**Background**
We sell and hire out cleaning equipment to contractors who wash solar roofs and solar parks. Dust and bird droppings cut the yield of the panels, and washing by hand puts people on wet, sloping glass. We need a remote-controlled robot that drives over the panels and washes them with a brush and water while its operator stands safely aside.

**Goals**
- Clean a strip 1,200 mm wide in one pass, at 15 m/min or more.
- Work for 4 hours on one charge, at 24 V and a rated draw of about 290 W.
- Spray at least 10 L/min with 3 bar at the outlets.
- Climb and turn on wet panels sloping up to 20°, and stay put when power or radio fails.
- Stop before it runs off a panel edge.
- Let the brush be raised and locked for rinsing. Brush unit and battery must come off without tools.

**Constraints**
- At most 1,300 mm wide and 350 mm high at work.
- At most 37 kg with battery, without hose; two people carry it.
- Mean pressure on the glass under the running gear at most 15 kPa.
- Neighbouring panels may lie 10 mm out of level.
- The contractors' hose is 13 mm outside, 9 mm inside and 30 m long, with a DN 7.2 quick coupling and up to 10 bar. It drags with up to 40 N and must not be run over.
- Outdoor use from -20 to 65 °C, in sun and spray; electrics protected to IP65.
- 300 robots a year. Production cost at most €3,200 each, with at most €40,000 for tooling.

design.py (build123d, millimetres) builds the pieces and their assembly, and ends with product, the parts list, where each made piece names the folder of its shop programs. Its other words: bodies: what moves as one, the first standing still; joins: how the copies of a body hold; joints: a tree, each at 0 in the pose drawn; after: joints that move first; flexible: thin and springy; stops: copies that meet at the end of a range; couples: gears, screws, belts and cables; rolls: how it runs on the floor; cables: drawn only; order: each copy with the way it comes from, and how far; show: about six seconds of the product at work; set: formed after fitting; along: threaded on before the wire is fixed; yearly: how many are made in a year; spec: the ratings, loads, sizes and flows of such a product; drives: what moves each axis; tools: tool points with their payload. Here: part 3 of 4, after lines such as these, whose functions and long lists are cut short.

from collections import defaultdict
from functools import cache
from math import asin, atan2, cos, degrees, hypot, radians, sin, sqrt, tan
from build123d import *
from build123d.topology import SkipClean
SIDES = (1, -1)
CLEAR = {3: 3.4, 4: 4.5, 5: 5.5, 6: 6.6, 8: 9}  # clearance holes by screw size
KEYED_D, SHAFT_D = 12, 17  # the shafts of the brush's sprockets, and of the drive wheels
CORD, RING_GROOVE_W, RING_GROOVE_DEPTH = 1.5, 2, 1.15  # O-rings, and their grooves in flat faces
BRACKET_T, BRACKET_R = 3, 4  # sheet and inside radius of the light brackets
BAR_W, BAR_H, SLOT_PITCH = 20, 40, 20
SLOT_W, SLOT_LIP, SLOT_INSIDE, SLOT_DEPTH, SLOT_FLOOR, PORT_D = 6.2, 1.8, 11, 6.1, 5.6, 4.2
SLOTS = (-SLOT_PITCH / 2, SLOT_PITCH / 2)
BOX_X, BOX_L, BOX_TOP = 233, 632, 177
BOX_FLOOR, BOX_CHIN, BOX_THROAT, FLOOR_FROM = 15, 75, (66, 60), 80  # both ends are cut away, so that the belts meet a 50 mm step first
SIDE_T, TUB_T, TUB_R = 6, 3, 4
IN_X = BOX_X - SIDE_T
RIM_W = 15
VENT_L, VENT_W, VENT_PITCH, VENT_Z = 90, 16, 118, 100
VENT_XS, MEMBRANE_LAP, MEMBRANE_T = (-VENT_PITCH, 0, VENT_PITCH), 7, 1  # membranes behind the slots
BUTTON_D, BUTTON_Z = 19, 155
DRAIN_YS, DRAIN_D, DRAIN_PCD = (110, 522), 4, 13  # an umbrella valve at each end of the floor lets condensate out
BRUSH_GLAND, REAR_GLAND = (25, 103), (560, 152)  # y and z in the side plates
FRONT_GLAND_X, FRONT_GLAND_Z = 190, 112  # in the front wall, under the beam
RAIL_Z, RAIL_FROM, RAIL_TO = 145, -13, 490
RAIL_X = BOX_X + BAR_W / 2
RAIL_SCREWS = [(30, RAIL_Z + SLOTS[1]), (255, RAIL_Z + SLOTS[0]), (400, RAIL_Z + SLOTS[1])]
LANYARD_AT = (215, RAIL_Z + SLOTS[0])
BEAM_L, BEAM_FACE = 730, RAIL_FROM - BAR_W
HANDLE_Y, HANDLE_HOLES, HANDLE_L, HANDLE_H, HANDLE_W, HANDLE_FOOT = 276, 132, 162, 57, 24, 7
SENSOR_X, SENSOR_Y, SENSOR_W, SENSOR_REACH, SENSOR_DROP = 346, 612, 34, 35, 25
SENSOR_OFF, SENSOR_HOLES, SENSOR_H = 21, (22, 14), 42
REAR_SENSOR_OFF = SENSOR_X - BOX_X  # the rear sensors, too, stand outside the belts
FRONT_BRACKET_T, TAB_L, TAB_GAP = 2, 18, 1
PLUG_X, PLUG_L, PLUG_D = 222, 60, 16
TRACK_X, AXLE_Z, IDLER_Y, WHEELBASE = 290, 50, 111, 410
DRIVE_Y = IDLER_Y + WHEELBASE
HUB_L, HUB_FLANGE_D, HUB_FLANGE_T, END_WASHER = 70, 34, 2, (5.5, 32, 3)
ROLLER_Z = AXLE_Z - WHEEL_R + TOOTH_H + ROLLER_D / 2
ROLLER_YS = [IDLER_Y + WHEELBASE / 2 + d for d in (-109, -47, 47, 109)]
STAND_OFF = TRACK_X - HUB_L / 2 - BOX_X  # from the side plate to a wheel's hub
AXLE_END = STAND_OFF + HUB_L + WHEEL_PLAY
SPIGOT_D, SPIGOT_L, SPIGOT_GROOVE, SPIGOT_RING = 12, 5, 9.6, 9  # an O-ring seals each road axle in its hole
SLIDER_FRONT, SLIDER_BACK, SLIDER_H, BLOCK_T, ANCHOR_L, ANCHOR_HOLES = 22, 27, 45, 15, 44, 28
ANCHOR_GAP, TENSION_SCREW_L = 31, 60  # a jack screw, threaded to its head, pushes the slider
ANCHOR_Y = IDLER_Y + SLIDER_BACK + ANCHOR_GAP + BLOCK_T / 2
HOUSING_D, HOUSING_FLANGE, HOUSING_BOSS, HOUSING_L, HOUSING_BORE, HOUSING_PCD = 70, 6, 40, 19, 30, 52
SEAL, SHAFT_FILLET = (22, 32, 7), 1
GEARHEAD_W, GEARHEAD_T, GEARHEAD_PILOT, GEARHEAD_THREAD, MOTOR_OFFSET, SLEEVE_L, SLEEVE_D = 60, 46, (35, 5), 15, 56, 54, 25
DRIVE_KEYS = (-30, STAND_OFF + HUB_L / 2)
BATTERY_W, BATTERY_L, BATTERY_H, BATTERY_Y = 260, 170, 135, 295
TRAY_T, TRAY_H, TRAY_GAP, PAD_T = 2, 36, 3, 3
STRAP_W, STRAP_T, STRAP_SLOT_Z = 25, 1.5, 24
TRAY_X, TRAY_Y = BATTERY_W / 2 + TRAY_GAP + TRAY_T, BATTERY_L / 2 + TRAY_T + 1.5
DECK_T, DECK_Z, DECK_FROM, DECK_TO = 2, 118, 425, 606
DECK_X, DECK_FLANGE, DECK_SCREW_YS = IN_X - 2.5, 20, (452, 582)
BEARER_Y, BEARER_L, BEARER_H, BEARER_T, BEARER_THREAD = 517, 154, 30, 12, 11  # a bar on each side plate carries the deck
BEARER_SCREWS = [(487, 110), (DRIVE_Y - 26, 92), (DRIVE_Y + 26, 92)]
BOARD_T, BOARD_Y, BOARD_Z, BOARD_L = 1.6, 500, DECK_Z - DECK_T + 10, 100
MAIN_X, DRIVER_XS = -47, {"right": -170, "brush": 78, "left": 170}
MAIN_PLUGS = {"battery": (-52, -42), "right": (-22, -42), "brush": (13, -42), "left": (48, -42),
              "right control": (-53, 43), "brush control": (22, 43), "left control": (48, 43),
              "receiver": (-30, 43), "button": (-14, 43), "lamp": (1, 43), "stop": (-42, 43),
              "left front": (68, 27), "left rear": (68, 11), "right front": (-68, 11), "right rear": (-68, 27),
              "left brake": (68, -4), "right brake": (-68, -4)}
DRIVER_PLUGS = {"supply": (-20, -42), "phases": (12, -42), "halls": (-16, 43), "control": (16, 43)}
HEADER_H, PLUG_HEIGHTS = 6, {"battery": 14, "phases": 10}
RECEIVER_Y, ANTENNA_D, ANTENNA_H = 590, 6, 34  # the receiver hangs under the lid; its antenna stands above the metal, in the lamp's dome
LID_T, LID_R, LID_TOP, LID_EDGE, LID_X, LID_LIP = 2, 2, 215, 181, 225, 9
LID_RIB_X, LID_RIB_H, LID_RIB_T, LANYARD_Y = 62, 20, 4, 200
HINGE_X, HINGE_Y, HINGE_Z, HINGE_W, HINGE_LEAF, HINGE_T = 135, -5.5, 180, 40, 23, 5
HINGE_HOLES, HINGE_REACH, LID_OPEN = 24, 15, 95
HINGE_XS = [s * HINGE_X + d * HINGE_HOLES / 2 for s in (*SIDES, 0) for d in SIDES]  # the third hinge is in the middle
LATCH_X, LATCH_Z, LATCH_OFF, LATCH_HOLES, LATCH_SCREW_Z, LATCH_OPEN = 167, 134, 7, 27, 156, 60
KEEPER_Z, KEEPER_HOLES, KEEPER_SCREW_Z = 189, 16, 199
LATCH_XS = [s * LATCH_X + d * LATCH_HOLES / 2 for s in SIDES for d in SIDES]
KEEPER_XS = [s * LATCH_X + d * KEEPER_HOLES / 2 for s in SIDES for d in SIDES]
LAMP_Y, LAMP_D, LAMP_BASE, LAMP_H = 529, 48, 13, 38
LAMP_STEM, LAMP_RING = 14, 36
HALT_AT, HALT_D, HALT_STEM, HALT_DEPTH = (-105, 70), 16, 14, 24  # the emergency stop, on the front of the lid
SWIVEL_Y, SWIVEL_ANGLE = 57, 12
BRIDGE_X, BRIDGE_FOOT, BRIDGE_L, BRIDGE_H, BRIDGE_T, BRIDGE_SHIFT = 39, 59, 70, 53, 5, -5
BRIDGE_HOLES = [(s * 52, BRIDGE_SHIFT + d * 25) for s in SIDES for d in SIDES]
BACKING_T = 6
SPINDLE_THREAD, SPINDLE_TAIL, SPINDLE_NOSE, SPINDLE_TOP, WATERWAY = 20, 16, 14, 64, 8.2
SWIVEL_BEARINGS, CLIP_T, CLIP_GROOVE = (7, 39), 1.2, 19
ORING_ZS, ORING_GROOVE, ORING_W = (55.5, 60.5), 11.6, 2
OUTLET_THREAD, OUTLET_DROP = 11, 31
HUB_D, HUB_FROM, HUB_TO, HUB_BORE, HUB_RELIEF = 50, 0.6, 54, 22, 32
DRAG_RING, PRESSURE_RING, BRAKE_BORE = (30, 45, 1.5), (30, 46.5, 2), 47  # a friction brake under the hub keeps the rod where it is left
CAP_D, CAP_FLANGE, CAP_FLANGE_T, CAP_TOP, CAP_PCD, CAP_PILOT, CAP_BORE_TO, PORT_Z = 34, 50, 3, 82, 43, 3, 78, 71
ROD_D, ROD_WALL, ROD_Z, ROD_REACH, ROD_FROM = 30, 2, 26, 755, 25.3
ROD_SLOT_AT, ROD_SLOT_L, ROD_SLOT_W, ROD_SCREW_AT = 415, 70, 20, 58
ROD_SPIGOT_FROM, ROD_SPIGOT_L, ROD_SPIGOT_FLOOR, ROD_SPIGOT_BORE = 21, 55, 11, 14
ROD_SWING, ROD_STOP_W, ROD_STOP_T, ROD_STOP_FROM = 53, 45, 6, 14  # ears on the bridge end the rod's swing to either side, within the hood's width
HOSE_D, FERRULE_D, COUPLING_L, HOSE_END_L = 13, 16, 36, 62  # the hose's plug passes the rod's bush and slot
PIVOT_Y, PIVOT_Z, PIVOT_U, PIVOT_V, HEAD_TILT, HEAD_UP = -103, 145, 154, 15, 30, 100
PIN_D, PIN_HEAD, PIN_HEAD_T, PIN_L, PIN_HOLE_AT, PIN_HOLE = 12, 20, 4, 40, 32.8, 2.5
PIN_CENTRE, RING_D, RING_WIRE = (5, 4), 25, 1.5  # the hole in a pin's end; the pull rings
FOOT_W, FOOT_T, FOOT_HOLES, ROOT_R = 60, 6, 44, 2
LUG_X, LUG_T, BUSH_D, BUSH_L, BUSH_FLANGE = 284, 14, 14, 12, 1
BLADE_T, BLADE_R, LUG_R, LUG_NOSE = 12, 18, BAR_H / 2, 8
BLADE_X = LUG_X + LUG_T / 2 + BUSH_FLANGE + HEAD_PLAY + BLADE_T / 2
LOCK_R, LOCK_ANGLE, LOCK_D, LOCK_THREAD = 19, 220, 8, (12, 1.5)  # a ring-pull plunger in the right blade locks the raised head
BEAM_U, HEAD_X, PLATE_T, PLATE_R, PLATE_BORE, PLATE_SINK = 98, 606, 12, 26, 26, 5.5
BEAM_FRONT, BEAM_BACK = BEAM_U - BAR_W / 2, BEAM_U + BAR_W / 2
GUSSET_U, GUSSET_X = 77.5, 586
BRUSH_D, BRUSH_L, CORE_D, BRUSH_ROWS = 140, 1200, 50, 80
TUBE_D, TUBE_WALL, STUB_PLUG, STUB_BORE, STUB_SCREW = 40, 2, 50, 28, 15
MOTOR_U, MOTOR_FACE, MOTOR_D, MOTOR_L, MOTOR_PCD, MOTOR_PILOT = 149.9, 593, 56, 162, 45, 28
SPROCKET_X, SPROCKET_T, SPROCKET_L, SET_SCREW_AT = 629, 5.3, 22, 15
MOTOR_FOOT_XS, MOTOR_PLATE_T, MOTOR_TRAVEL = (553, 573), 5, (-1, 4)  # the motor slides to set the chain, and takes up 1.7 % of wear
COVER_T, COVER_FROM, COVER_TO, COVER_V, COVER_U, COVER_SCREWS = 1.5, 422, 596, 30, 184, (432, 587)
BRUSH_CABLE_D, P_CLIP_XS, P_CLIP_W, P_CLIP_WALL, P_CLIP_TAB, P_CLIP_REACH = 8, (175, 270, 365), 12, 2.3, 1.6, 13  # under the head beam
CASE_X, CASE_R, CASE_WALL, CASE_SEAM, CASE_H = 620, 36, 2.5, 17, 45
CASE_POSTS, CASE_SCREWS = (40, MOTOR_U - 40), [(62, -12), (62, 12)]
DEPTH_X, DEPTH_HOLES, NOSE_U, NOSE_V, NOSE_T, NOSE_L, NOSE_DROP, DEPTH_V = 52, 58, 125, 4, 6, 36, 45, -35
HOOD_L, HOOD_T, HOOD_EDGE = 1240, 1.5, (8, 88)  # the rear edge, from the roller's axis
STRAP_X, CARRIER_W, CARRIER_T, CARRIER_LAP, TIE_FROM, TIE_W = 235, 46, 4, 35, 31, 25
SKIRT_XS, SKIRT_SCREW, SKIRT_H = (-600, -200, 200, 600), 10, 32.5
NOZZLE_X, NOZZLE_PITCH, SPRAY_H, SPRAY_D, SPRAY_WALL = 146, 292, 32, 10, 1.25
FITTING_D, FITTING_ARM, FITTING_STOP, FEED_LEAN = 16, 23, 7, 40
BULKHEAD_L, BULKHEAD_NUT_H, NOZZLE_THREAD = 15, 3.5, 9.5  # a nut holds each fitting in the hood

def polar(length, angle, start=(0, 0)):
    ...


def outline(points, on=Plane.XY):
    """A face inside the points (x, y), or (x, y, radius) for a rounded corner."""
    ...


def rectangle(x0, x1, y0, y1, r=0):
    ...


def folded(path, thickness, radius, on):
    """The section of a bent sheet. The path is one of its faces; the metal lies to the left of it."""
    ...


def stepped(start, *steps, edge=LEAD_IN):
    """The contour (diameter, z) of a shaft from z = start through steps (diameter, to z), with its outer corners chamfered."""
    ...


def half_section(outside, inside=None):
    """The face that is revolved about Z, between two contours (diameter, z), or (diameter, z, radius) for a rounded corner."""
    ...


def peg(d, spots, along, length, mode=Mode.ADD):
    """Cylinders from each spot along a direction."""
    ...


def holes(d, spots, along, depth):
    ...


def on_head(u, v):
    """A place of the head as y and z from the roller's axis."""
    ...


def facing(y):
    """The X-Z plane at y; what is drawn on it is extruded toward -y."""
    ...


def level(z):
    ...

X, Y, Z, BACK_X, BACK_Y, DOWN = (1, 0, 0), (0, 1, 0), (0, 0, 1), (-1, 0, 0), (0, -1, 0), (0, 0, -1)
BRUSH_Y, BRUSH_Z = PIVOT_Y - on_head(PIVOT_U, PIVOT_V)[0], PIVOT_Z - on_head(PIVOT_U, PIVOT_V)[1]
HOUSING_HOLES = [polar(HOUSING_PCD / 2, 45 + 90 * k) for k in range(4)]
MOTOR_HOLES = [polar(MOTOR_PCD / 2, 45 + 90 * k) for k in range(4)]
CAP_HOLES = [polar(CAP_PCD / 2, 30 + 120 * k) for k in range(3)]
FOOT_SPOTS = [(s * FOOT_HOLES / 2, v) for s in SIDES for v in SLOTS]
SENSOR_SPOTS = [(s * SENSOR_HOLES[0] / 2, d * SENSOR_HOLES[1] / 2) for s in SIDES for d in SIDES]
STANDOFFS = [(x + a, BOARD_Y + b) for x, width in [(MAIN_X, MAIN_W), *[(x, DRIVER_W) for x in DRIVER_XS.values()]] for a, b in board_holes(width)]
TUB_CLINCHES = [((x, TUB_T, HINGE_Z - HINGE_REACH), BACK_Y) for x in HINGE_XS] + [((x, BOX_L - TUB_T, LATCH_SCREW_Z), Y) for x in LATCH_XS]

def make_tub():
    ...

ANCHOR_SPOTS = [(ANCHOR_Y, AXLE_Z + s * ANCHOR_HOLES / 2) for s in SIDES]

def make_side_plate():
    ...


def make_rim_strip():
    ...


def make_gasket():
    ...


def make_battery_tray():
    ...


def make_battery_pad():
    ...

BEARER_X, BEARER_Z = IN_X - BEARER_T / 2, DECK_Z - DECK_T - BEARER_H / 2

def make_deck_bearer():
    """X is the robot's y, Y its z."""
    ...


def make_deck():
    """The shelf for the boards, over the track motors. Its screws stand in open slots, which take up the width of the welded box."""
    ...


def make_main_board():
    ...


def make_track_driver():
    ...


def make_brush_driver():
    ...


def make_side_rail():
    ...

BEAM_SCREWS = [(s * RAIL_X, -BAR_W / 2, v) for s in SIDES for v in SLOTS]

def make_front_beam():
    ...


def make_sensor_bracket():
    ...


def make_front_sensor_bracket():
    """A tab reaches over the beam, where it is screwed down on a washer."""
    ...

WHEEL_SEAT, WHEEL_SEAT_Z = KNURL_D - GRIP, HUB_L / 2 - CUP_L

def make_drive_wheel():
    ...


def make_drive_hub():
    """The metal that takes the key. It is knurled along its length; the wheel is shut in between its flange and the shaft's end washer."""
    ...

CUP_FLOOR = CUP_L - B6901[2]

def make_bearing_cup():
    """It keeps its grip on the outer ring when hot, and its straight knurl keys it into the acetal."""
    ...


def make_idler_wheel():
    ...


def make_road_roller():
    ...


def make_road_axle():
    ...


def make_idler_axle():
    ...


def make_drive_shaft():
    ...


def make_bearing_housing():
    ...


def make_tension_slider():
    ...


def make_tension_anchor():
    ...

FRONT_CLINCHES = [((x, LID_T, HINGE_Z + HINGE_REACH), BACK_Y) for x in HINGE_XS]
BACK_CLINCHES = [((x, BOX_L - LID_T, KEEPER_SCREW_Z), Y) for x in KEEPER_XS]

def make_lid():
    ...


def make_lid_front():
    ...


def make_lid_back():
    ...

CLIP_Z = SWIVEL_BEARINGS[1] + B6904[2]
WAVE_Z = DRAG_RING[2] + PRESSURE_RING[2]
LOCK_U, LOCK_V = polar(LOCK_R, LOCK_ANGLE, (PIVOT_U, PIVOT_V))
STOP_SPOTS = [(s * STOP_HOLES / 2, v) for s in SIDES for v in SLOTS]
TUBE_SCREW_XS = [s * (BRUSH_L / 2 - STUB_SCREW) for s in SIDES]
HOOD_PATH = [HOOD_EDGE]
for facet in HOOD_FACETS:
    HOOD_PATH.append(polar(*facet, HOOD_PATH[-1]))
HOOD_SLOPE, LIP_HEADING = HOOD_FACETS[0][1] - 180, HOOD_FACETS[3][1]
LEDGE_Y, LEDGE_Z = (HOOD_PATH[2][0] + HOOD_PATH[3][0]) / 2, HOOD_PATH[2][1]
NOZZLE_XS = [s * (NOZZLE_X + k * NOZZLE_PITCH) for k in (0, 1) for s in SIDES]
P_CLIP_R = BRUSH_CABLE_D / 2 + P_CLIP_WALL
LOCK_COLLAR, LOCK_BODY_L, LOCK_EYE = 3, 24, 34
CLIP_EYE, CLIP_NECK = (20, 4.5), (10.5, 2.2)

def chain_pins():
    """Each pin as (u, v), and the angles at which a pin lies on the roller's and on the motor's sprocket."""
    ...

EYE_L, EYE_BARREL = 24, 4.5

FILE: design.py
@cache
def make_edge_sensor():
    """It hangs from z = 0 and looks down."""
    with BuildPart() as sensor:
        extrude(outline(rectangle(-16, 16, -13, 13, 3)), -SENSOR_H)
        peg(20, [(0, 0, -SENSOR_H)], DOWN, 4)
        holes(16, [(0, 0, -SENSOR_H - 4)], Z, 1.5)
        holes(3, SENSOR_SPOTS, DOWN, 8)
    return sensor.part


def make_brush_plug():
    """Plug and socket, mated, on their mounting clip; z = 0 is the beam's top."""
    r = PLUG_D / 2
    body = stepped(-PLUG_L / 2, (10, -20), (PLUG_D - 3, -8), (PLUG_D, 8), (PLUG_D - 3, 20), (10, PLUG_L / 2))
    with BuildPart() as plug:
        with Locations(Plane((0, 0, r + 0.5), z_dir=X).location):
            add(revolve(half_section(body), Axis.Z, mode=Mode.PRIVATE))
        extrude(outline(rectangle(-18, -10, -5, 5)), 4)
        extrude(outline(rectangle(-PLUG_L / 2 - 16, -10, -6, 6, 2)), 1.5)
        holes(CLEAR[5], [(-PLUG_L / 2 - 9, 0, 0)], Z, 1.5)
    return plug.part


def make_battery():
    with BuildPart() as pack:
        extrude(outline(rectangle(-BATTERY_W / 2, BATTERY_W / 2, -BATTERY_L / 2, BATTERY_L / 2, 8)), BATTERY_H)
        fillet(pack.edges().group_by(Axis.Z)[-1], 4)
        top = BATTERY_H
        extrude(folded([(60, top), (60, top + 30), (-60, top + 30), (-60, top)], 6, 6, facing(-20)), 20)  # carrying handle
        extrude(outline(rectangle(-110, -86, 40, 76, 2), level(top)), 16)  # two-pole plug
        extrude(outline(rectangle(60, 110, 35, 62, 2), level(top)), 2)  # charge display
    return pack.part


def make_battery_strap():
    """z = 0 is the tray's underside. Each end is looped through a slot of the tray."""
    top, low = TRAY_T + PAD_T + BATTERY_H, STRAP_SLOT_Z + 2
    end = [(TRAY_X - TRAY_T, TRAY_H + 14), (TRAY_X - TRAY_T, low), (TRAY_X, low), (TRAY_X, TRAY_H + 14), (BATTERY_W / 2 + 0.5, top)]
    outer = [(TRAY_X - TRAY_T - STRAP_T, TRAY_H + 14), (TRAY_X - TRAY_T - STRAP_T, low - STRAP_T), (TRAY_X + STRAP_T, low - STRAP_T), (TRAY_X + STRAP_T, TRAY_H + 14),
             (BATTERY_W / 2 + 2, top + STRAP_T, 2)]
    half = end[::-1] + outer
    with BuildPart() as strap:
        extrude(outline(half + [(-p[0], *p[1:]) for p in half[::-1]], facing(STRAP_W / 2)), STRAP_W)
        extrude(outline(rectangle(TRAY_X - TRAY_T - STRAP_T, TRAY_X + 1, TRAY_H + 1, TRAY_H + 14), facing(STRAP_W / 2)), STRAP_W)
        mirror(about=Plane.YZ)
        extrude(outline(rectangle(-20, 20, -16, 16, 3), level(top + 0.5)), 8)  # cam buckle
    return strap.part


def make_antenna():
    with BuildPart() as antenna:
        revolve(half_section(stepped(-LAMP_STEM, (ANTENNA_D, ANTENNA_H), edge=1)), Axis.Z)
    return antenna.part


def make_receiver():
    with BuildPart() as receiver:
        extrude(outline(rectangle(-23, 23, -13, 13, 2)), 15)
    return receiver.part


# ---------------------------------------------------------------- where each copy stands, in the order of assembly
# Screws into metal that have no lock nut are set with thread locker, which also seals the threads in the walls of box and lid;
# a screw that passes a plain hole in the box has a bonded seal under its head
PLACES, BODIES, JOINS = defaultdict(list), defaultdict(list, frame=[]), []
HEAD = Pos(0, BRUSH_Y, BRUSH_Z) * Rot(HEAD_TILT, 0, 0)  # X, u, v
HOOD = Pos(0, BRUSH_Y, BRUSH_Z)
SWIVEL = Pos(0, SWIVEL_Y, LID_TOP + BRIDGE_H) * Rot(0, 0, SWIVEL_ANGLE)
U, V = (0, *on_head(1, 0)), (0, *on_head(0, 1))
HAND = {1: "left", -1: "right"}
LOCK = HEAD * Plane((-BLADE_X - BLADE_T / 2, LOCK_U, LOCK_V), (0, *polar(1, LOCK_ANGLE + 90)), BACK_X).location
RING_R = (RING_D - RING_WIRE) / 2


def seat(origin, z_dir, x_dir=None):
    return Plane(origin=origin, x_dir=x_dir, z_dir=z_dir).location


def put(piece, body, *places):
    """Notes copies of a piece on a body, and gives their names."""
    names = [f"{piece}-{len(PLACES[piece]) + k + 1}" for k in range(len(places))]
    PLACES[piece] += places
    BODIES[body] += names
    return names


def join(first, second, how):
    JOINS.extend([a, b, how] for a in first for b in second)


def step(copies, way, travel=60):
    return {"put": copies, "from": list(way), "travel": travel}


def steer(copies, *moves):
    return {"put": copies, "path": [list(move) for move in moves]}


def group(name, steps, way=None, travel=60, path=None):
    return [{"group": name, "steps": steps}, steer(["@" + name], *path) if path else step(["@" + name], way, travel)]


def axis_of(place):
    return tuple(round(c, 4) for c in Plane(place).z_dir)


def lifted(places, height):
    return [place * Pos(0, 0, height) for place in places]


def drive_in(screw, body, places, grip, washer=None, washer_t=0, travel=40):
    """Screws, with washers if named, through a grip above each place."""
    way = axis_of(places[0])
    steps = [step(put(washer, body, *lifted(places, grip)), way, travel)] if washer else []
    return steps + [step(put(screw, body, *lifted(places, grip + washer_t)), way, travel)]


def bearing(number, inner_body, outer_body, place):
    """Both rings of a ball bearing."""
    return put(f"Bearing {number} inner ring", inner_body, place), put(f"Bearing {number} outer ring", outer_body, place)


def clinch_nuts(body, sheet, spots):
    steps = []
    for way in dict.fromkeys(along for _, along in spots):
        inward = tuple(-c for c in way)
        nuts = put("Clinch nut M4", body, *[seat(spot, inward) for spot, along in spots if along == way])
        join(nuts, sheet, "press")
        steps.append(step(nuts, inward, 30))
    return steps


def side_seat(s, y, z, out=0, x_dir=Z):
    """On the outer face of a side plate, or so far out from it; Z points outward."""
    return seat((s * (BOX_X + out), y, z), (s, 0, 0), x_dir)


def inner_seat(s, y, z, x_dir=Z):
    """On the inner face of a side plate; Z points inward."""
    return seat((s * IN_X, y, z), (-s, 0, 0), x_dir)


def fit_box():
    """Tub, side plates, rim strips and tray are TIG welded, then coated."""
    tub = put("Tub", "frame", Pos())
    plates = put("Side plate", "frame", *[seat((x, 0, 0), X, Y) for x in (IN_X, -BOX_X)])
    strips = put("Rim strip", "frame", *[Pos(0, y, BOX_TOP - TUB_T / 2) for y in (TUB_T + RIM_W / 2, BOX_L - TUB_T - RIM_W / 2)])
    tray = put("Battery tray", "frame", Pos(0, BATTERY_Y, BOX_FLOOR + TUB_T))
    membranes = put("Vent membrane", "frame", *[seat((x, BOX_L - TUB_T, VENT_Z), BACK_Y, X) for x in VENT_XS])
    join(plates + strips + tray, tub, "weld")
    valves = put("Drain valve", "frame", *[Pos(0, y, BOX_FLOOR) for y in DRAIN_YS])
    join(membranes, tub, "glue")
    join(valves, tub, "snap")
    return [{"put": tub}, step(tray, Z, 200), step(strips, Z), step(plates[:1], X), step(plates[1:], BACK_X),
            *clinch_nuts("frame", tub, TUB_CLINCHES), step(membranes, BACK_Y), step(valves, DOWN, 20)]


def fit_drive(s):
    out, inward, body = (s, 0, 0), (-s, 0, 0), f"{HAND[s]} drive wheel"
    at = side_seat(s, DRIVE_Y, AXLE_Z)
    unit = put("Track gearmotor", "frame", side_seat(s, DRIVE_Y, AXLE_Z, -SIDE_T, BACK_Y)) + put("Track gearmotor output", body, at * Pos(0, 0, -SIDE_T))
    housing, seal = put("Bearing housing", "frame", at), put("Lip seal", "frame", at * Pos(0, 0, HOUSING_L - SEAL[2]))
    inner, outer = bearing(6003, body, "frame", at)
    ring = put("Housing O-ring", "frame", at * Pos(0, 0, RING_GROOVE_DEPTH / 2))
    shaft = put("Drive shaft", body, at)
    keys = put("Long key", body, *[at * Pos(0, 0, z) for z in DRIVE_KEYS])
    wheel, hub = [put(piece, body, at * Pos(0, 0, STAND_OFF + HUB_L / 2)) for piece in ("Drive wheel", "Drive hub")]
    join(seal, housing, "press")
    join(inner, shaft, "press")
    join(hub, wheel, "press")
    cartridge = [{"put": housing}, step(seal, out), step(ring, inward),
                 *group(f"{HAND[s]} drive shaft", [{"put": shaft}, step(inner + outer, inward, 80)], inward, 120), step(keys, Z)]
    return [*group(f"{HAND[s]} cartridge", cartridge, out, 100), steer(unit, (-s * (SLEEVE_L + 6), 0, 0), (0, 0, 200)),
            *drive_in("Screw M5x25", "frame", [at * Pos(*spot) for spot in HOUSING_HOLES], HOUSING_FLANGE, "Bonded seal M5", 1),
            *drive_in("Button screw M5x10", body, [at * Pos(0, 0, -SLEEVE_L) * Rot(180, 0, 0)], 0, "End washer", END_WASHER[2]),
            *group(body, [{"put": wheel}, step(hub, inward, 80)], out, 100),
            *drive_in("Button screw M5x10", body, [at], AXLE_END, "End washer", END_WASHER[2])]


def fit_wheel(s, name, piece, at):
    """A wheel with its two bearings in their cups, slid onto its axle."""
    middle = at * Pos(0, 0, STAND_OFF + HUB_L / 2)
    wheel = put(piece, name, middle)
    steps = [{"put": wheel}]
    for turn in (180, 0):
        shoulder = middle * Rot(turn, 0, 0) * Pos(0, 0, WHEEL_SEAT_Z)
        cup, (inner, outer) = put("Bearing cup", name, shoulder), bearing(6901, "frame", name, shoulder * Pos(0, 0, CUP_FLOOR))
        join(cup, wheel, "press")
        join(outer, cup, "press")
        steps += [step(cup, axis_of(shoulder)), step(inner + outer, axis_of(shoulder))]
    return group(name, steps, (s, 0, 0), 100)


def fit_track(s):
    out, inward = (s, 0, 0), (-s, 0, 0)
    rollers, idler = [side_seat(s, y, ROLLER_Z) for y in ROLLER_YS], side_seat(s, IDLER_Y, AXLE_Z)
    steps = []
    for k, at in enumerate(rollers):
        axle, ring = put("Road axle", "frame", at), put("Axle O-ring", "frame", at * Pos(0, 0, -SPIGOT_L / 2))
        steps += group(f"{HAND[s]} axle {k + 1}", [{"put": axle}, step(ring, inward, 20)], out)
    steps += drive_in("Screw M6x16", "frame", [inner_seat(s, y, ROLLER_Z) for y in ROLLER_YS], 0, "Thick washer M6", 3)
    for k, at in enumerate(rollers):
        steps += fit_wheel(s, f"{HAND[s]} roller {k + 1}", "Road roller", at)
    behind, push = inner_seat(s, IDLER_Y, AXLE_Z, Y), seat((s * (IN_X - BLOCK_T / 2), IDLER_Y + SLIDER_BACK, AXLE_Z), Y, Z)
    slider, ring = put("Tension slider", "frame", behind * Pos(0, 0, BLOCK_T / 2)), put("Slider O-ring", "frame", behind * Pos(0, 0, RING_GROOVE_DEPTH / 2))
    jack = [{"put": put("Tension anchor", "frame", inner_seat(s, ANCHOR_Y, AXLE_Z) * Pos(0, 0, BLOCK_T / 2))},
            step(put("Nut M6", "frame", push * Pos(0, 0, ANCHOR_GAP + BLOCK_T)), Y), *drive_in("Tension screw", "frame", [push], TENSION_SCREW_L, travel=70)]
    from_above = [(-s * 20, 0, 0), (0, 0, 200)]
    return [*steps, step(put("Idler axle", "frame", idler), out), *group(f"{HAND[s]} slider", [{"put": slider}, step(ring, out)], path=from_above),
            *drive_in("Screw M8x30", "frame", [behind], BLOCK_T, "Bonded seal M8", 1),
            *group(f"{HAND[s]} jack", jack, path=from_above),
            *drive_in("Screw M5x20", "frame", [inner_seat(s, *spot) for spot in ANCHOR_SPOTS], BLOCK_T),
            *fit_wheel(s, f"{HAND[s]} idler", "Idler wheel", idler),
            *drive_in("Button screw M5x10", "frame", [*rollers, idler], AXLE_END, "Large washer M5", 1.2)]

def fit_belts():
    return [{"put": put("Track belt", "frame", seat((s * TRACK_X, IDLER_Y + WHEELBASE / 2, AXLE_Z), X, Y)), "in_place": "wound"} for s in SIDES]


def fit_electrics():
    deck = put("Deck", "frame", Pos())
    posts = put("Standoff M3x10", "frame", *[Pos(x, y, DECK_Z - DECK_T) for x, y in STANDOFFS])
    boards = put("Main board", "frame", Pos(MAIN_X, BOARD_Y, BOARD_Z))
    for name, x in DRIVER_XS.items():
        boards += put("Brush driver" if name == "brush" else "Track driver", "frame", Pos(x, BOARD_Y, BOARD_Z))
    join(posts, deck, "press")
    steps = []
    for s in SIDES:
        steps += [step(put("Deck bearer", "frame", seat((s * BEARER_X, BEARER_Y, BEARER_Z), X, Y)), (-s, 0, 0)),
                  *drive_in("Screw M5x16", "frame", [side_seat(s, *spot) for spot in BEARER_SCREWS], 0, "Bonded seal M5", 1)]
    steps += group("deck", [{"put": deck}, step(posts, DOWN), step(boards, Z), *drive_in("Screw M3x8", "frame", [Pos(x, y, BOARD_Z) for x, y in STANDOFFS], BOARD_T)], Z, 120)
    steps += drive_in("Button screw M4x10", "frame", [Pos(s * BEARER_X, y, DECK_Z) for s in SIDES for y in DECK_SCREW_YS], 0)
    for s in SIDES:
        out = (s, 0, 0)
        front = seat((s * FRONT_GLAND_X, 0, FRONT_GLAND_Z), BACK_Y, X)
        steps += [step(put("Gland M12", "frame", side_seat(s, *REAR_GLAND)) + put("Gland M16" if s > 0 else "Blanking plug", "frame", side_seat(s, *BRUSH_GLAND)), out),
                  step(put("Gland M12", "frame", front), BACK_Y), step(put("Gland nut", "frame", front * seat((0, 0, -TUB_T), DOWN, X)), Y, 30)]
    return [*steps, step(put("Main button", "frame", seat((0, BOX_L, BUTTON_Z), Y)), Y),
            step(put("Button nut", "frame", seat((0, BOX_L - TUB_T, BUTTON_Z), BACK_Y, X)), BACK_Y, 40)]


def fit_sensor(name, piece, thickness, at, off=SENSOR_OFF):
    """A sensor under its bracket; in at, Y points up."""
    shelf = at * seat((0, -SENSOR_DROP, off), Y, X)
    steps = [{"put": put(piece, "frame", at)}, step(put("Edge sensor", "frame", shelf), DOWN),
             *drive_in("Pan screw M3x8", "frame", [shelf * Pos(*spot) for spot in SENSOR_SPOTS], thickness)]
    return group(name + " sensor", steps, axis_of(at))


def lanyard_eyes(s):
    """On a side plate, and on a rib of the lid. Each points the way that the wire pulls when the lid is open."""
    return (inner_seat(s, *LANYARD_AT, (0, -1, 1)),
            seat((s * (LID_RIB_X + LID_RIB_T / 2), LANYARD_Y, LID_TOP - LID_T - LID_RIB_H / 2), (s, 0, 0), (0, -1, -1)))


def fit_rail(s):
    out = (s, 0, 0)
    rail = put("Side rail", "frame", seat((s * RAIL_X, (RAIL_FROM + RAIL_TO) / 2, RAIL_Z), Z, Y))
    fixings = [seat((s * BOX_X, y, z), (-s, 0, 0), Y) for y, z in RAIL_SCREWS]
    handle = side_seat(s, HANDLE_Y, RAIL_Z + SLOTS[0], BAR_W, Y)
    feet = [handle * Pos(d * HANDLE_HOLES / 2, 0) for d in SIDES]
    cap = put("End cap", "frame", seat((s * RAIL_X, RAIL_TO, RAIL_Z), Y, Z))
    join(cap, rail, "press")
    steps = [{"put": rail}, step(put("Slot nut M5", "frame", *fixings, *feet), Y, 500), step(cap, Y),
             step(put("Handle", "frame", handle), out), *drive_in("Screw M5x12", "frame", feet, HANDLE_FOOT, travel=70)]
    sensor = side_seat(s, SENSOR_Y, RAIL_Z, 0, (0, s, 0))
    return [*group(f"{HAND[s]} rail", steps, out, 120), *drive_in("Screw M5x12", "frame", fixings, SIDE_T, "Bonded seal M5", 1),
            *drive_in("Screw M5x8", "frame", [lanyard_eyes(s)[0]], 0, "Lanyard eye", 1),
            *fit_sensor(f"{HAND[s]} rear", "Sensor bracket", BRACKET_T, sensor, REAR_SENSOR_OFF), *drive_in("Screw M5x8", "frame", [sensor * Pos(0, v) for v in SLOTS], BRACKET_T)]


def fit_battery():
    floor = Pos(0, BATTERY_Y, BOX_FLOOR + TUB_T)
    pad, battery, strap = put("Battery pad", "frame", floor * Pos(0, 0, TRAY_T)), put("Battery", "frame", floor * Pos(0, 0, TRAY_T + PAD_T)), put("Battery strap", "frame", floor)
    join(pad, ["Battery tray-1"], "glue")
    join(strap, ["Battery tray-1"], "tie")  # each end is looped through its slot and sewn, and the buckle draws the strap tight
    return [step(pad, Z, 200), step(battery, Z, 200), {"put": strap, "in_place": "threaded"}]


def fit_swivel():
    foot, top = Pos(0, SWIVEL_Y, LID_TOP), Pos(0, SWIVEL_Y, LID_TOP + BRIDGE_H)
    rod_way = tuple(Plane(SWIVEL).y_dir)
    hub, spindle = put("Swivel hub", "swivel", SWIVEL), put("Swivel spindle", "lid", top)
    hub_steps = [{"put": hub}]
    for z, way in zip(SWIVEL_BEARINGS, (DOWN, Z)):
        inner, outer = bearing(6904, "lid", "swivel", top * Pos(0, 0, z))
        join(outer, hub, "press")
        hub_steps.append(step(inner + outer, way))
    socket = SWIVEL * seat((0, ROD_SPIGOT_FROM, ROD_Z), Y, DOWN)
    hub_steps += [step(put("Rod spigot", "swivel", socket), rod_way), *drive_in("Screw M8x20", "swivel", [socket], ROD_SPIGOT_FLOOR, travel=80),
                  step(spindle, DOWN, 80), {"put": put("Circlip", "lid", top * Pos(0, 0, CLIP_Z)), "in_place": "opened"},
                  step(put("Wave spring", "swivel", SWIVEL * Pos(0, 0, WAVE_Z)), DOWN), step(put("Pressure ring", "swivel", SWIVEL * Pos(0, 0, DRAG_RING[2])), DOWN)]
    bridge, lining = put("Swivel bridge", "lid", foot), put("Drag ring", "lid", top)
    ears = put("Rod stop", "lid", *[foot * seat((x, 0, 0), X, Y) for x in (BRIDGE_X, -BRIDGE_X - ROD_STOP_T)])
    join(ears, bridge, "weld")  # before both are coated
    join(lining, bridge, "glue")
    port = SWIVEL * seat((0, CAP_D / 2, PORT_Z), Y, X)
    rod, bush = put("Swing rod", "swivel", SWIVEL * seat((0, 0, ROD_Z), Z, Y)), put("Rod bush", "swivel", SWIVEL * seat((0, ROD_REACH, ROD_Z), Y))
    join(bush, rod, "press")
    # The spindle's nut draws the hub down on the wave spring, while a hexagon key through the outlet holds the spindle.
    steps = [{"put": bridge}, step(ears[:1], X), step(ears[1:], BACK_X), step(lining, Z), *group("swivel hub", hub_steps, Z, 80), step(put("Spindle nut", "lid", top * seat((0, 0, -BRIDGE_T), DOWN, Y)), DOWN),
             step(put("Outlet elbow", "lid", top * seat((0, 0, -SPINDLE_TAIL), DOWN, BACK_Y)), DOWN), step(put("O-ring", "lid", *[top * Pos(0, 0, z) for z in ORING_ZS]), Z),
             step(put("Swivel cap", "swivel", SWIVEL), Z), *drive_in("Screw M3x8", "swivel", [SWIVEL * Pos(x, y, HUB_TO) for x, y in CAP_HOLES], CAP_FLANGE_T),
             step(put("Hose coupling", "swivel", port) + put("Hose end", "swivel", port), rod_way),
             step(rod, rod_way, 80), step(bush, rod_way),
             *drive_in("Button screw M5x8", "swivel", [SWIVEL * seat((0, ROD_SCREW_AT, ROD_Z), DOWN)], ROD_D / 2)]
    return [*group("swivel", steps, Z), *drive_in("Screw M5x16", "lid", [foot * Pos(*spot) for spot in BRIDGE_HOLES], BRIDGE_T, "Washer M5", 1)]


def fit_lid_shell():
    """Ends, ribs and backing plate are TIG welded, the plate tight all round its screw holes; then all is coated."""
    under = LID_TOP - LID_T
    lid, front, back = put("Lid", "lid", Pos()), put("Lid front", "lid", seat((0, 0, 0), Y, BACK_X)), put("Lid back", "lid", seat((0, BOX_L, 0), BACK_Y, X))
    ribs = put("Lid rib", "lid", *[seat((s * LID_RIB_X, BOX_L / 2, under - LID_RIB_H / 2), X, Y) for s in SIDES])
    backing = put("Backing plate", "lid", Pos(0, SWIVEL_Y, under - BACKING_T))
    join(front + back + ribs + backing, lid, "weld")
    join(front + back + backing, ribs, "weld")
    steps = [{"put": lid}, step(ribs, DOWN), step(backing, DOWN), step(front, BACK_Y), step(back, Y), *clinch_nuts("lid", front, FRONT_CLINCHES),
             *clinch_nuts("lid", back, BACK_CLINCHES)]
    for s in SIDES:  # the lanyards are bolted to the ribs last of all, with the lid open
        eye = lanyard_eyes(s)[1]
        steps += [*drive_in("Lanyard bolt", "lid", [eye], 0, "Lanyard eye", 1), step(put("Lock nut M5", "lid", eye * seat((0, 0, -LID_RIB_T), DOWN, X)), (-s, 0, 0), 20)]
    return steps


def fit_lid():
    gasket = put("Lid gasket", "frame", Pos(0, 0, BOX_TOP))
    join(gasket, ["Tub-1"], "glue")
    lamp, halt = Pos(0, LAMP_Y, LID_TOP), Pos(*HALT_AT, LID_TOP)
    base, antenna, receiver = put("Lamp base", "lid", lamp), put("Antenna", "lid", lamp), put("Receiver", "lid", seat((0, RECEIVER_Y, LID_TOP - LID_T), DOWN, X))
    join(antenna, base, "glue")
    join(receiver, ["Lid-1"], "glue")  # with foam tape
    beacon = [{"put": base + put("Lamp dome", "lid", lamp)}, step(antenna, DOWN), step(put("Lamp O-ring", "lid", lamp * Pos(0, 0, RING_GROOVE_DEPTH / 2)), DOWN)]
    steps = [*fit_lid_shell(), *group("lamp", beacon, Z), step(put("Lamp nut", "lid", lamp * seat((0, 0, -LID_T), DOWN)), DOWN), step(receiver, DOWN),
             step(put("Emergency stop", "lid", halt), Z), step(put("Emergency stop nut", "lid", halt * seat((0, 0, -LID_T), DOWN)), DOWN), *fit_swivel(),
             step(put("Latch keeper", "lid", *[Pos(s * LATCH_X, BOX_L, KEEPER_Z) for s in SIDES]), Y),
             *drive_in("Button screw M4x8", "lid", [seat((x, BOX_L, KEEPER_SCREW_Z), Y) for x in KEEPER_XS], 2)]
    steps = [step(gasket, Z), *group("lid", steps, Z)]
    for s in SIDES:
        hinge, latch = Pos(s * HINGE_X, HINGE_Y, HINGE_Z), Pos(s * LATCH_X, BOX_L + LATCH_OFF, LATCH_Z)
        steps += [step(put("Hinge base", "frame", hinge) + put("Hinge flap", "lid", hinge), BACK_Y),
                  step(put("Latch base", "frame", latch) + put("Latch lever", f"{HAND[s]} latch", latch), Y)]
    middle = Pos(0, HINGE_Y, HINGE_Z)
    steps.append(step(put("Hinge base", "frame", middle) + put("Hinge flap", "lid", middle), BACK_Y))
    for body, z in (("frame", HINGE_Z - HINGE_REACH), ("lid", HINGE_Z + HINGE_REACH)):
        steps += drive_in("Button screw M4x10", body, [seat((x, 0, z), BACK_Y) for x in HINGE_XS], HINGE_T)
    return steps + drive_in("Button screw M4x8", "frame", [seat((x, BOX_L, LATCH_SCREW_Z), Y) for x in LATCH_XS], 2)


def fit_front_beam():
    face = seat((0, BEAM_FACE, RAIL_Z), BACK_Y, X)  # Y points up
    beam = put("Front beam", "frame", Pos(0, BEAM_FACE + BAR_W / 2, RAIL_Z))
    lug_spots = [face * Pos(s * LUG_X + x, v) for s in SIDES for x, v in FOOT_SPOTS]
    depth_spots = [face * Pos(s * DEPTH_HOLES / 2, v) for s in SIDES for v in SLOTS]
    sensor_spots = [face * Pos(s * SENSOR_X, v) for s in SIDES for v in SLOTS]
    tab_spots = [Pos(s * SENSOR_X, BEAM_FACE + BAR_W / 2, RAIL_Z + BAR_H / 2) for s in SIDES]
    plug = Pos(PLUG_X, BEAM_FACE + BAR_W / 2, RAIL_Z + BAR_H / 2)
    plug_spot = plug * Pos(-PLUG_L / 2 - 9, 0)
    caps = put("End cap", "frame", *[seat((s * BEAM_L / 2, BEAM_FACE + BAR_W / 2, RAIL_Z), (s, 0, 0), Z) for s in SIDES])
    join(caps, beam, "press")
    loaded = [{"put": beam}, step(put("Slot nut M5", "frame", *lug_spots, *depth_spots, *sensor_spots, *tab_spots, plug_spot), X, BEAM_L + 20),
              step(caps[:1], X), step(caps[1:], BACK_X)]
    steps = [*group("front beam", loaded, BACK_Y), *drive_in("Screw M5x25", "frame", [face * Pos(x, v) for x, _, v in BEAM_SCREWS], -SLOT_DEPTH),
             step(put("Brush plug", "frame", plug), Z), *drive_in("Button screw M5x8", "frame", [plug_spot], 1.5, "Washer M5", 1)]
    for s in SIDES:
        lug, bush = put("Pivot lug", "frame", face * Pos(s * LUG_X, 0) * Rot(0, 0, 90 - 90 * s)), put("Pivot bush", "frame", seat((s * (LUG_X + LUG_T / 2), PIVOT_Y, PIVOT_Z), (s, 0, 0)))
        join(bush, lug, "press")
        steps += group(f"{HAND[s]} lug", [{"put": lug}, step(bush, (s, 0, 0))], BACK_Y)
    steps += drive_in("Screw M5x12", "frame", lug_spots, FOOT_T, "Washer M5", 1, 100)
    bracket, nose = put("Depth bracket", "frame", Pos(0, BEAM_FACE, RAIL_Z)), put("Depth nose", "frame", HEAD)
    join(nose, bracket, "weld")
    screw = HEAD * seat((0, BEAM_BACK + BRACKET_T, DEPTH_V), Y, X)
    adjuster = [{"put": bracket}, step(nose, V), step(put("Nut M6", "frame", screw * Pos(0, 0, NOSE_U + NOSE_T - BEAM_BACK - BRACKET_T)), U, 30),
                step(put("Depth screw", "frame", screw * Pos(0, 0, 30)), U, 30)]
    steps += [*group("depth adjuster", adjuster, BACK_Y), *drive_in("Screw M5x8", "frame", depth_spots, BRACKET_T, travel=20)]
    steps.append(step(put("Washer M5", "frame", *tab_spots), Z))
    for s in SIDES:
        steps += fit_sensor(f"{HAND[s]} front", "Front sensor bracket", FRONT_BRACKET_T, face * Pos(s * SENSOR_X, 0))
    return [*steps, *drive_in("Screw M5x8", "frame", sensor_spots, FRONT_BRACKET_T, "Washer M5", 1), *drive_in("Button screw M5x8", "frame", tab_spots, TAB_GAP + FRONT_BRACKET_T)]


def head_end(s, x, u=0, v=0):
    """A place at one end of the head: X is u, Z points outward."""
    return HEAD * seat((s * x, u, v), (s, 0, 0), Y)


def fit_roller():
    turned = Rot(0, 0, chain_pins()[1])
    middle = head_end(1, 0) * turned
    tube = put("Roller tube", "roller", middle * seat((0, 0, 0), X, Z))
    drive, idle = put("Drive stub", "roller", middle * Pos(0, 0, BRUSH_L / 2)), put("Idle stub", "roller", middle * seat((0, 0, -BRUSH_L / 2), DOWN, X))
    join(drive + idle, tube, "glue")  # with epoxy, cured in vee blocks
    steps = [{"put": tube}, step(drive, X), step(idle, BACK_X), step(put("Bristle sleeve", "roller", middle), BACK_X, BRUSH_L + 40)]
    for d in SIDES:
        steps += drive_in("Screw M5x8", "roller", [middle * seat((0, 0, z), (d, 0, 0)) for z in TUBE_SCREW_XS], TUBE_D / 2, travel=70)
    return group("roller", steps, [-c for c in U])


def fit_chain_drive(foot_spots, cover_spots):
    motor, case = head_end(1, MOTOR_FACE, MOTOR_U), head_end(1, CASE_X)
    _, roller_phase, motor_phase = chain_pins()
    steps = [step(put("Motor bracket", "head", HEAD), U), *drive_in("Screw M5x10", "head", foot_spots, MOTOR_PLATE_T),
             steer(put("Brush gearmotor", "head", motor) + put("Brush gearmotor output", "brush motor", motor * Rot(0, 0, motor_phase)), (-65, 0, 0), [100 * c for c in V]),
             *drive_in("Motor bolt", "head", [motor * Pos(*spot) for spot in MOTOR_HOLES], MOTOR_PLATE_T)]  # a spanner reaches them behind the case
    shell, inserts = put("Chain case", "head", case), put("Insert M4", "head", *[case * Pos(u, 0, CASE_H - CASE_WALL) for u in CASE_POSTS])
    join(inserts, shell, "press")  # knurled, and melted in
    steps += [*group("chain case", [{"put": shell}, step(inserts, X)], X), *drive_in("Screw M4x12", "head", [case * Pos(*spot) for spot in CASE_SCREWS], CASE_WALL)]
    steps.append(step(put("Felt ring", "brush motor", case * Pos(MOTOR_U, 0, CASE_WALL)), X))
    for piece, body, u, phase in (("Roller sprocket", "roller", 0, roller_phase), ("Motor sprocket", "brush motor", MOTOR_U, motor_phase)):
        at = head_end(1, SPROCKET_X, u) * Rot(0, 0, phase)
        steps += [steer(put("Short key", body, at * Pos(0, 0, SPROCKET_L / 2)), Plane(at).x_dir * 5, (60, 0, 0)), step(put(piece, body, at), X),
                  *drive_in("Set screw M5x10", body, [at * seat((0, 0, SET_SCREW_AT), Y)], KEYED_D / 2 + 10, travel=16)]
    return [*steps, {"put": put("Chain", "head", head_end(1, SPROCKET_X + SPROCKET_T / 2)), "in_place": "wound"},
            step(put("Chain cover", "head", case), X), *drive_in("Button screw M4x8", "head", [case * Pos(u, 0) for u in CASE_POSTS], CASE_H),
            step(put("Motor cover", "head", HEAD), V, 80), *drive_in("Button screw M5x8", "head", cover_spots, COVER_T, "Washer M5", 1)]


def fit_hood():
    """The carrier is spot welded under the hood before both are coated."""
    hood, carrier = put("Hood", "head", HOOD), put("Hood carrier", "head", HOOD)
    lip = HOOD * Pos(0, *HOOD_PATH[-1]) * Rot(LIP_HEADING - 270, 0, 0)
    holder, strip = put("Skirt holder", "head", lip), put("Strip brush", "head", lip)
    join(carrier, hood, "weld")
    join(strip, holder, "crimp")
    screws, inward = [lip * seat((x, 0, SKIRT_SCREW), BACK_Y) for x in SKIRT_XS], tuple(Plane(lip).y_dir)
    ledge = HOOD * Pos(0, LEDGE_Y, LEDGE_Z)
    feed = put("Feed tee", "head", ledge * Pos(0, 0, SPRAY_H) * Rot(-FEED_LEAN, 0, 0))
    bar = [{"put": feed}]
    for s in SIDES:
        inner = put("Inner spray tube", "head", ledge * Pos(s * NOZZLE_X / 2, 0, SPRAY_H))
        tee = put("Nozzle tee", "head", ledge * Pos(s * NOZZLE_X, 0))
        outer = put("Outer spray tube", "head", ledge * Pos(s * (NOZZLE_X + NOZZLE_PITCH / 2), 0, SPRAY_H))
        elbow = put("Nozzle elbow", "head", ledge * Pos(s * (NOZZLE_X + NOZZLE_PITCH), 0) * Rot(0, 0, 90 + 90 * s))
        join(inner, feed + tee, "press")  # each tube is pushed through an O-ring and held by the steel teeth of a collet
        join(outer, tee + elbow, "press")
        bar += [step(copies, (s, 0, 0)) for copies in (inner, tee, outer, elbow)]
    return [{"put": hood}, step(carrier, DOWN), *group("skirt", [{"put": holder}, step(strip, X, HOOD_L + 20)], path=[[10 * c for c in inward], (0, 0, -60)]),
            *drive_in("Button screw M4x10", "head", screws, 0), step(put("Lock nut M4", "head", *[at * seat((0, 0, -2 * HOOD_T), DOWN) for at in screws]), inward),
            *group("spray bar", bar, Z), step(put("Bulkhead nut", "head", *[ledge * seat((x, 0, -HOOD_T), DOWN, X) for x in NOZZLE_XS]), DOWN, 25),
            step(put("Nozzle", "head", *[ledge * seat((x, 0, NOZZLE_THREAD - BULKHEAD_L), DOWN, X) for x in NOZZLE_XS]), DOWN, 25)]


def fit_head():
    back = HEAD * seat((0, BEAM_BACK, 0), Y, BACK_X)  # Y is v
    bracket_spots = [back * Pos(s * BLADE_X + x, v) for s in SIDES for x, v in FOOT_SPOTS]
    stop_spots = [back * Pos(*spot) for spot in STOP_SPOTS]
    strap_spots = [back * Pos(s * STRAP_X, v) for s in SIDES for v in SLOTS]
    foot_spots = [back * Pos(-x, v) for x in MOTOR_FOOT_XS for v in SLOTS]
    gusset_spots = [HEAD * seat((s * GUSSET_X, BEAM_FRONT, v), BACK_Y, X) for s in SIDES for v in SLOTS]
    cover_spots = [HEAD * Pos(x, BEAM_U, BAR_H / 2) for x in COVER_SCREWS]
    clip_spots = [HEAD * seat((x, BEAM_U, -BAR_H / 2), DOWN, BACK_X) for x in P_CLIP_XS]
    steps = [{"put": put("Head beam", "head", HEAD * Pos(0, BEAM_U))},
             step(put("Slot nut M5", "head", *bracket_spots, *stop_spots, *strap_spots, *foot_spots, *gusset_spots, *cover_spots, *clip_spots), X, 2 * HEAD_X + 20),
             step(put("Stop plate", "head", back), U), step(put("Head bracket", "head", *[back * Pos(-s * BLADE_X, 0) for s in SIDES]), U),
             *drive_in("Screw M5x12", "head", bracket_spots, FOOT_T, "Washer M5", 1), *drive_in("Screw M5x8", "head", stop_spots, BRACKET_T),
             step(put("Corner bracket", "head", *[HEAD * seat((s * HEAD_X, BEAM_FRONT, 0), (0, 0, s), (-s, 0, 0)) for s in SIDES]), [-c for c in U]),
             *drive_in("Screw M5x8", "head", gusset_spots, 3), *fit_roller()]
    for s in SIDES:
        at = head_end(s, HEAD_X)
        plate, (inner, outer) = put("End plate", "head", at), bearing(6002, "roller", "head", at)
        join(outer, plate, "press")
        if s > 0:
            join(inner, ["Drive stub-1"], "press")
        steps += [*group(f"{HAND[s]} end plate", [{"put": plate}, step(inner + outer, (-s, 0, 0))], (s, 0, 0)),
                  *drive_in("Screw M5x16", "head", [at * Pos(BEAM_U, v) for v in SLOTS], PLATE_T - PLATE_SINK),
                  *drive_in("Screw M5x12", "head", [at * Pos(GUSSET_U, v) for v in SLOTS], PLATE_T - PLATE_SINK)]
    steps += [*fit_chain_drive(foot_spots, cover_spots), *group("hood", fit_hood(), V, 200), *drive_in("Screw M5x10", "head", strap_spots, CARRIER_T, "Washer M5", 1),
              step(put("P-clip", "head", *clip_spots), axis_of(clip_spots[0]), 30), *drive_in("Button screw M5x8", "head", clip_spots, P_CLIP_TAB, "Washer M5", 1)]
    lock_pin, ring = put("Lock pin", "lock pin", LOCK), put("Split ring", "lock pin", LOCK * Pos(0, 0, LOCK_EYE + RING_R - 0.1) * Rot(90, 0, 0))
    join(ring, lock_pin, "linked")
    steps = group("head", [*steps, step(put("Lock body", "head", LOCK) + lock_pin, BACK_X, 40), {"put": ring, "in_place": "opened"}], BACK_Y, 150)
    for s in SIDES:
        pin = seat((s * (BLADE_X + BLADE_T / 2), PIVOT_Y, PIVOT_Z), (s, 0, 0), Z)
        body = f"{HAND[s]} pin"
        bolt, clip = put("Pivot pin", body, pin), put("Wire clip", body, pin * Pos(0, 0, -PIN_HOLE_AT))
        x, z = polar(RING_R, -55, (CLIP_EYE[0], -PIN_HOLE_AT))
        ring = put("Clip ring", body, pin * Pos(x, CLIP_EYE[1], z) * Rot(90, 0, 0))
        join(clip, bolt, "snap")
        steps += [step(bolt, (s, 0, 0), 45), step(put("Washer M12", body, pin * Pos(0, 0, 1 - PIN_HOLE_AT)), (-s, 0, 0), 15), step(clip + ring, Z)]
    return steps


ORDER = fit_box()
for side in SIDES:
    ORDER += fit_drive(side) + fit_track(side)
ORDER += fit_electrics() + fit_belts() + fit_rail(1) + fit_rail(-1) + fit_battery() + fit_lid() + fit_front_beam() + fit_head()


# ---------------------------------------------------------------- cables and hoses
def spot(place, *point):
    return tuple((place * Pos(*point)).position)


def cable(d, points, finish="black rubber", body="frame"):
    """Points are (x, y, z) on the body, or (body, (x, y, z)), with a direction after it where a fitting holds the cable."""
    return {"d": d, "finish": finish, "through": [[p[0], *map(list, p[1:])] if isinstance(p[0], str) else [body, list(p)] for p in points]}


def main_plug(name):
    return MAIN_X + MAIN_PLUGS[name][0], BOARD_Y + MAIN_PLUGS[name][1], BOARD_Z + BOARD_T + PLUG_HEIGHTS.get(name, HEADER_H)


def driver_plug(driver, name):
    return DRIVER_XS[driver] + DRIVER_PLUGS[name][0], BOARD_Y + DRIVER_PLUGS[name][1], BOARD_Z + BOARD_T + PLUG_HEIGHTS.get(name, HEADER_H)


def loop(a, b, rise):
    """A lead that arches from one upright plug to another."""
    def at(share, up):
        return a[0] + (b[0] - a[0]) * share, a[1] + (b[1] - a[1]) * share, a[2] + up

    return [a, at(0.03, 0.5 * rise), at(0.25, rise), at(0.75, rise), at(0.97, 0.5 * rise), b]


def harness():
    battery_top = BOX_FLOOR + TUB_T + TRAY_T + PAD_T + BATTERY_H
    x, y, _ = main_plug("battery")
    leads = [cable(7, [(-98, BATTERY_Y + 76, battery_top + 8), (-98, 400, battery_top + 12), (x, y - 26, 182), (x, y - 4, 164), main_plug("battery")], "red rubber")]
    for k, driver in enumerate(DRIVER_XS):
        leads += [cable(5, loop(main_plug(driver), driver_plug(driver, "supply"), 30 + 7 * k), "red rubber"),
                  cable(4, loop(main_plug(driver + " control"), driver_plug(driver, "control"), 28 + 7 * k), "grey rubber")]
    for s in SIDES:
        hand, motor_y = HAND[s], DRIVE_Y - MOTOR_OFFSET
        x, y, _ = driver_plug(hand, "phases")
        leads.append(cable(6, [driver_plug(hand, "phases"), (x, y - 3, 152), (x, y - 25, 167), (x, 408, 142), (s * 165, 408, 100), (s * 160, 425, 66),
                               (s * 160, motor_y - 27, 58)]))
        x, y, _ = driver_plug(hand, "halls")
        leads.append(cable(4, [driver_plug(hand, "halls"), (x, y - 2, 151), (s * 142, y - 35, 174), (s * 140, 435, 172), (s * 140, 408, 141), (s * 140, 410, 90),
                               (s * 140, motor_y - 27, 58)], "grey rubber"))
        x, y, _ = main_plug(hand + " brake")
        leads.append(cable(3, [main_plug(hand + " brake"), (x, y - 3, 155), (x + s * 3, y - 35, 178), (s * 112, 420, 172), (s * 110, 404, 134), (s * 108, 412, 85),
                               (s * 108, motor_y - 23.5, 58)]))
        x, y, _ = main_plug(hand + " front")
        gx, gz, sensor_y = s * FRONT_GLAND_X, FRONT_GLAND_Z, BEAM_FACE - SENSOR_OFF
        leads.append(cable(4, [main_plug(hand + " front"), (x, y - 2, 162), (x + s * 30, y - 25, 184), (s * 190, 440, 184), (s * 207, 380, 140), (s * 207, 250, 116),
                               (gx, 70, gz + 2), (gx, 14, gz), (gx, 0, gz),
                               (gx, -23, gz), (gx + s * 8, -42, gz - 2), (gx + s * 35, sensor_y + 1, gz - 6), (s * 290, sensor_y, 102), (s * (SENSOR_X - 16), sensor_y, 102)]))
        x, y, _ = main_plug(hand + " rear")
        gy, gz = REAR_GLAND
        leads.append(cable(4, [main_plug(hand + " rear"), (x, y + 1, 156), (x + s * 22, y + 18, 183), (s * 185, gy, 172), (s * (IN_X - 14), gy, gz), (s * (IN_X - 4), gy, gz),
                               (s * (BOX_X + 24), gy, gz),
                               (s * 285, gy + 3, gz - 7), (s * 322, gy + 14, 122), (s * 342, gy + 24, 108), (s * SENSOR_X, SENSOR_Y - 16, 105)]))
    x, y, _ = main_plug("button")
    leads.append(cable(3, [main_plug("button"), (x, y + 2, 146), (x + 22, y + 14, BUTTON_Z + 2), (-4, 578, BUTTON_Z), (0, BOX_L - 32, BUTTON_Z)]))
    under, stem = LID_TOP - 9, LID_TOP - LAMP_STEM
    ends = {"lamp": [(-10, 400, under), (-6, LAMP_Y - 45, 194), (-5.5, LAMP_Y - 14, 184), (-5.5, LAMP_Y - 1, 191), (-5.5, LAMP_Y, stem)],
            "receiver": [(-20, 400, under), (-36, LAMP_Y, under), (-44, RECEIVER_Y - 18, under), (-36, RECEIVER_Y - 1, under), (-23, RECEIVER_Y, under)]}
    for name, aside, finish in (("lamp", 0, "black rubber"), ("receiver", 8, "grey rubber")):
        x, y, _ = main_plug(name)
        slack = [(-135, 445, 188), (-178, 385, 130), (-178, 250, 85), (-160, 150, 80), (-95, 75, 105), (-45, 38, 148), (-35, 32, 180)]
        on_lid = [(-30 - aside, 60, 197), (-25 - aside, 130, under), *ends[name]]
        leads.append(cable(3, [main_plug(name), (x, y - 2, 163), (x - 25, y - 40, 185), *[(a - aside, b, c) for a, b, c in slack], *[("lid", p) for p in on_lid]], finish))
    coax = [(0, RECEIVER_Y - 13, under), (0, RECEIVER_Y - 28, under - 4), (0, LAMP_Y + 14, stem - 13), (0, LAMP_Y + 2, stem - 8), (0, LAMP_Y, stem)]
    leads.append(cable(1.5, coax, "grey rubber", "lid"))
    x, y, _ = main_plug("stop")
    halt_x, halt_y = HALT_AT
    leads.append(cable(3, [main_plug("stop"), (x, y - 2, 163), (x - 25, y - 40, 185), (-151, 445, 188), (-194, 385, 130), (-194, 250, 85), (-176, 150, 80), (-118, 75, 105),
                           (halt_x - 3, 38, 148), (halt_x, 32, 180), ("lid", (halt_x, 50, 193)), ("lid", (halt_x, halt_y - (HALT_D - 1) / 2, LID_TOP - 19))], "red rubber"))
    gy, gz = BRUSH_GLAND
    plug_y, plug_z = BEAM_FACE + BAR_W / 2, RAIL_Z + BAR_H / 2 + PLUG_D / 2 + 0.5
    leads.append(cable(4, loop(driver_plug("brush", "halls"), driver_plug("brush", "phases"), 30), "grey rubber"))
    x, y, _ = driver_plug("brush", "phases")
    leads.append(cable(BRUSH_CABLE_D, [driver_plug("brush", "phases"), (x + 2, y - 3, 154), (x + 25, y - 30, 172), (158, 395, 152), (175, 340, 118), (180, 200, gz), (186, gy + 50, gz),
                           (199, gy + 10, gz), (IN_X - 4, gy, gz), (BOX_X + 27, gy, gz),
                           (292, gy - 3, gz + 12), (310, 12, 145), (300, -8, plug_z + 2), (275, plug_y + 1, plug_z + 1), (PLUG_X + PLUG_L / 2, plug_y, plug_z)]))
    # Only the bow from the plug to the first clip is free, and it is too short to reach the bristles or the glass.
    u, v = BEAM_U + P_CLIP_REACH, -BAR_H / 2 - P_CLIP_R - 0.2
    clipped = [("head", spot(HEAD, x + side * P_CLIP_W / 2, u, v), X) for x in P_CLIP_XS for side in (-1, 1)]
    bow = [(168, -32, 173), (152, -49, 164), (140, -67, 149), (134, -84, 132), ("head", spot(HEAD, 134, 140, -15)), ("head", spot(HEAD, 146, 120, -23))]
    leads.append(cable(BRUSH_CABLE_D, [("frame", (PLUG_X - PLUG_L / 2, plug_y, plug_z), BACK_X), *bow, *clipped, ("head", spot(HEAD, MOTOR_FACE - MOTOR_L, MOTOR_U, 0), X)]))
    return leads


def hoses():
    """The feed is 10 x 7 polyurethane tube, which bends to a radius of 28; the supply hose is 13 x 9."""
    outlet = LID_TOP + BRIDGE_H - OUTLET_DROP
    tee = HOOD * Pos(0, LEDGE_Y, LEDGE_Z + SPRAY_H) * Rot(-FEED_LEAN, 0, 0)
    feed = [("lid", (0, SWIVEL_Y - FITTING_ARM, outlet), BACK_Y), ("head", spot(tee, 0, 0, FITTING_ARM), tuple(-Plane(tee).z_dir))]
    supply = [(0, CAP_D / 2 + HOSE_END_L, PORT_Z), (0, 140, PORT_Z - 2), (0, 300, 64), (0, ROD_SLOT_AT - 45, 53), (0, ROD_SLOT_AT, ROD_Z + 13), (0, ROD_SLOT_AT + 55, ROD_Z),
              (0, 620, ROD_Z), (0, ROD_REACH + 5, ROD_Z),
              (-25, ROD_REACH + 55, ROD_Z - 30), (-60, ROD_REACH + 105, ROD_Z - 85), (-110, ROD_REACH + 220, ROD_Z - 120)]  # only the last metre of the supply hose
    return [cable(SPRAY_D, feed, "black plastic", "head"), cable(HOSE_D, [spot(SWIVEL, *p) for p in supply], "#f0a030 rubber", "swivel")]


def lanyards():
    """Two stainless wires, 350 long between their eyes, that come taut when the lid is wide open."""
    wires = []
    for s in SIDES:
        low, high = [[spot(eye, EYE_L + out, 0, EYE_BARREL / 2) for out in (0, 15)] for eye in lanyard_eyes(s)]
        wires.append(cable(2, [*low, (s * 205, 110, 152), (s * 150, 63, 134), (s * 88, 100, 140), ("lid", high[1]), ("lid", high[0])], "stainless steel"))
    return wires


def copies(piece, shape):
    return [place * shape for place in PLACES[piece]]


if __name__ == "__main__":
    assembly = Compound(children=[
        *copies("Tub", make_tub()),  # Tub
        *copies("Side plate", make_side_plate()),  # Side plate
        *copies("Rim strip", make_rim_strip()),  # Rim strip
        *copies("Battery tray", make_battery_tray()),  # Battery tray
        *copies("Battery pad", make_battery_pad()),  # Battery pad
        *copies("Lid gasket", make_gasket()),  # Lid gasket
        *copies("Deck bearer", make_deck_bearer()),  # Deck bearer
        *copies("Deck", make_deck()),  # Deck
        *copies("Main board", make_main_board()),  # Main board
        *copies("Track driver", make_track_driver()),  # Track driver
        *copies("Brush driver", make_brush_driver()),  # Brush driver
        *copies("Side rail", make_side_rail()),  # Side rail
        *copies("Front beam", make_front_beam()),  # Front beam
        *copies("Sensor bracket", make_sensor_bracket()),  # Sensor bracket

        *copies("Front sensor bracket", make_front_sensor_bracket()),  # Front sensor bracket
        *copies("Drive wheel", make_drive_wheel()),  # Drive wheel
        *copies("Drive hub", make_drive_hub()),  # Drive hub
        *copies("Idler wheel", make_idler_wheel()),  # Idler wheel
        *copies("Bearing cup", make_bearing_cup()),  # Bearing cup
        *copies("Road roller", make_road_roller()),  # Road roller
        *copies("Road axle", make_road_axle()),  # Road axle
        *copies("Idler axle", make_idler_axle()),  # Idler axle
        *copies("Drive shaft", make_drive_shaft()),  # Drive shaft
        *copies("Bearing housing", make_bearing_housing()),  # Bearing housing
        *copies("Tension slider", make_tension_slider()),  # Tension slider
        *copies("Tension anchor", make_tension_anchor()),  # Tension anchor
        *copies("Lid", make_lid()),  # Lid
        *copies("Lid front", make_lid_front()),  # Lid front
        *copies("Lid back", make_lid_back()),  # Lid back
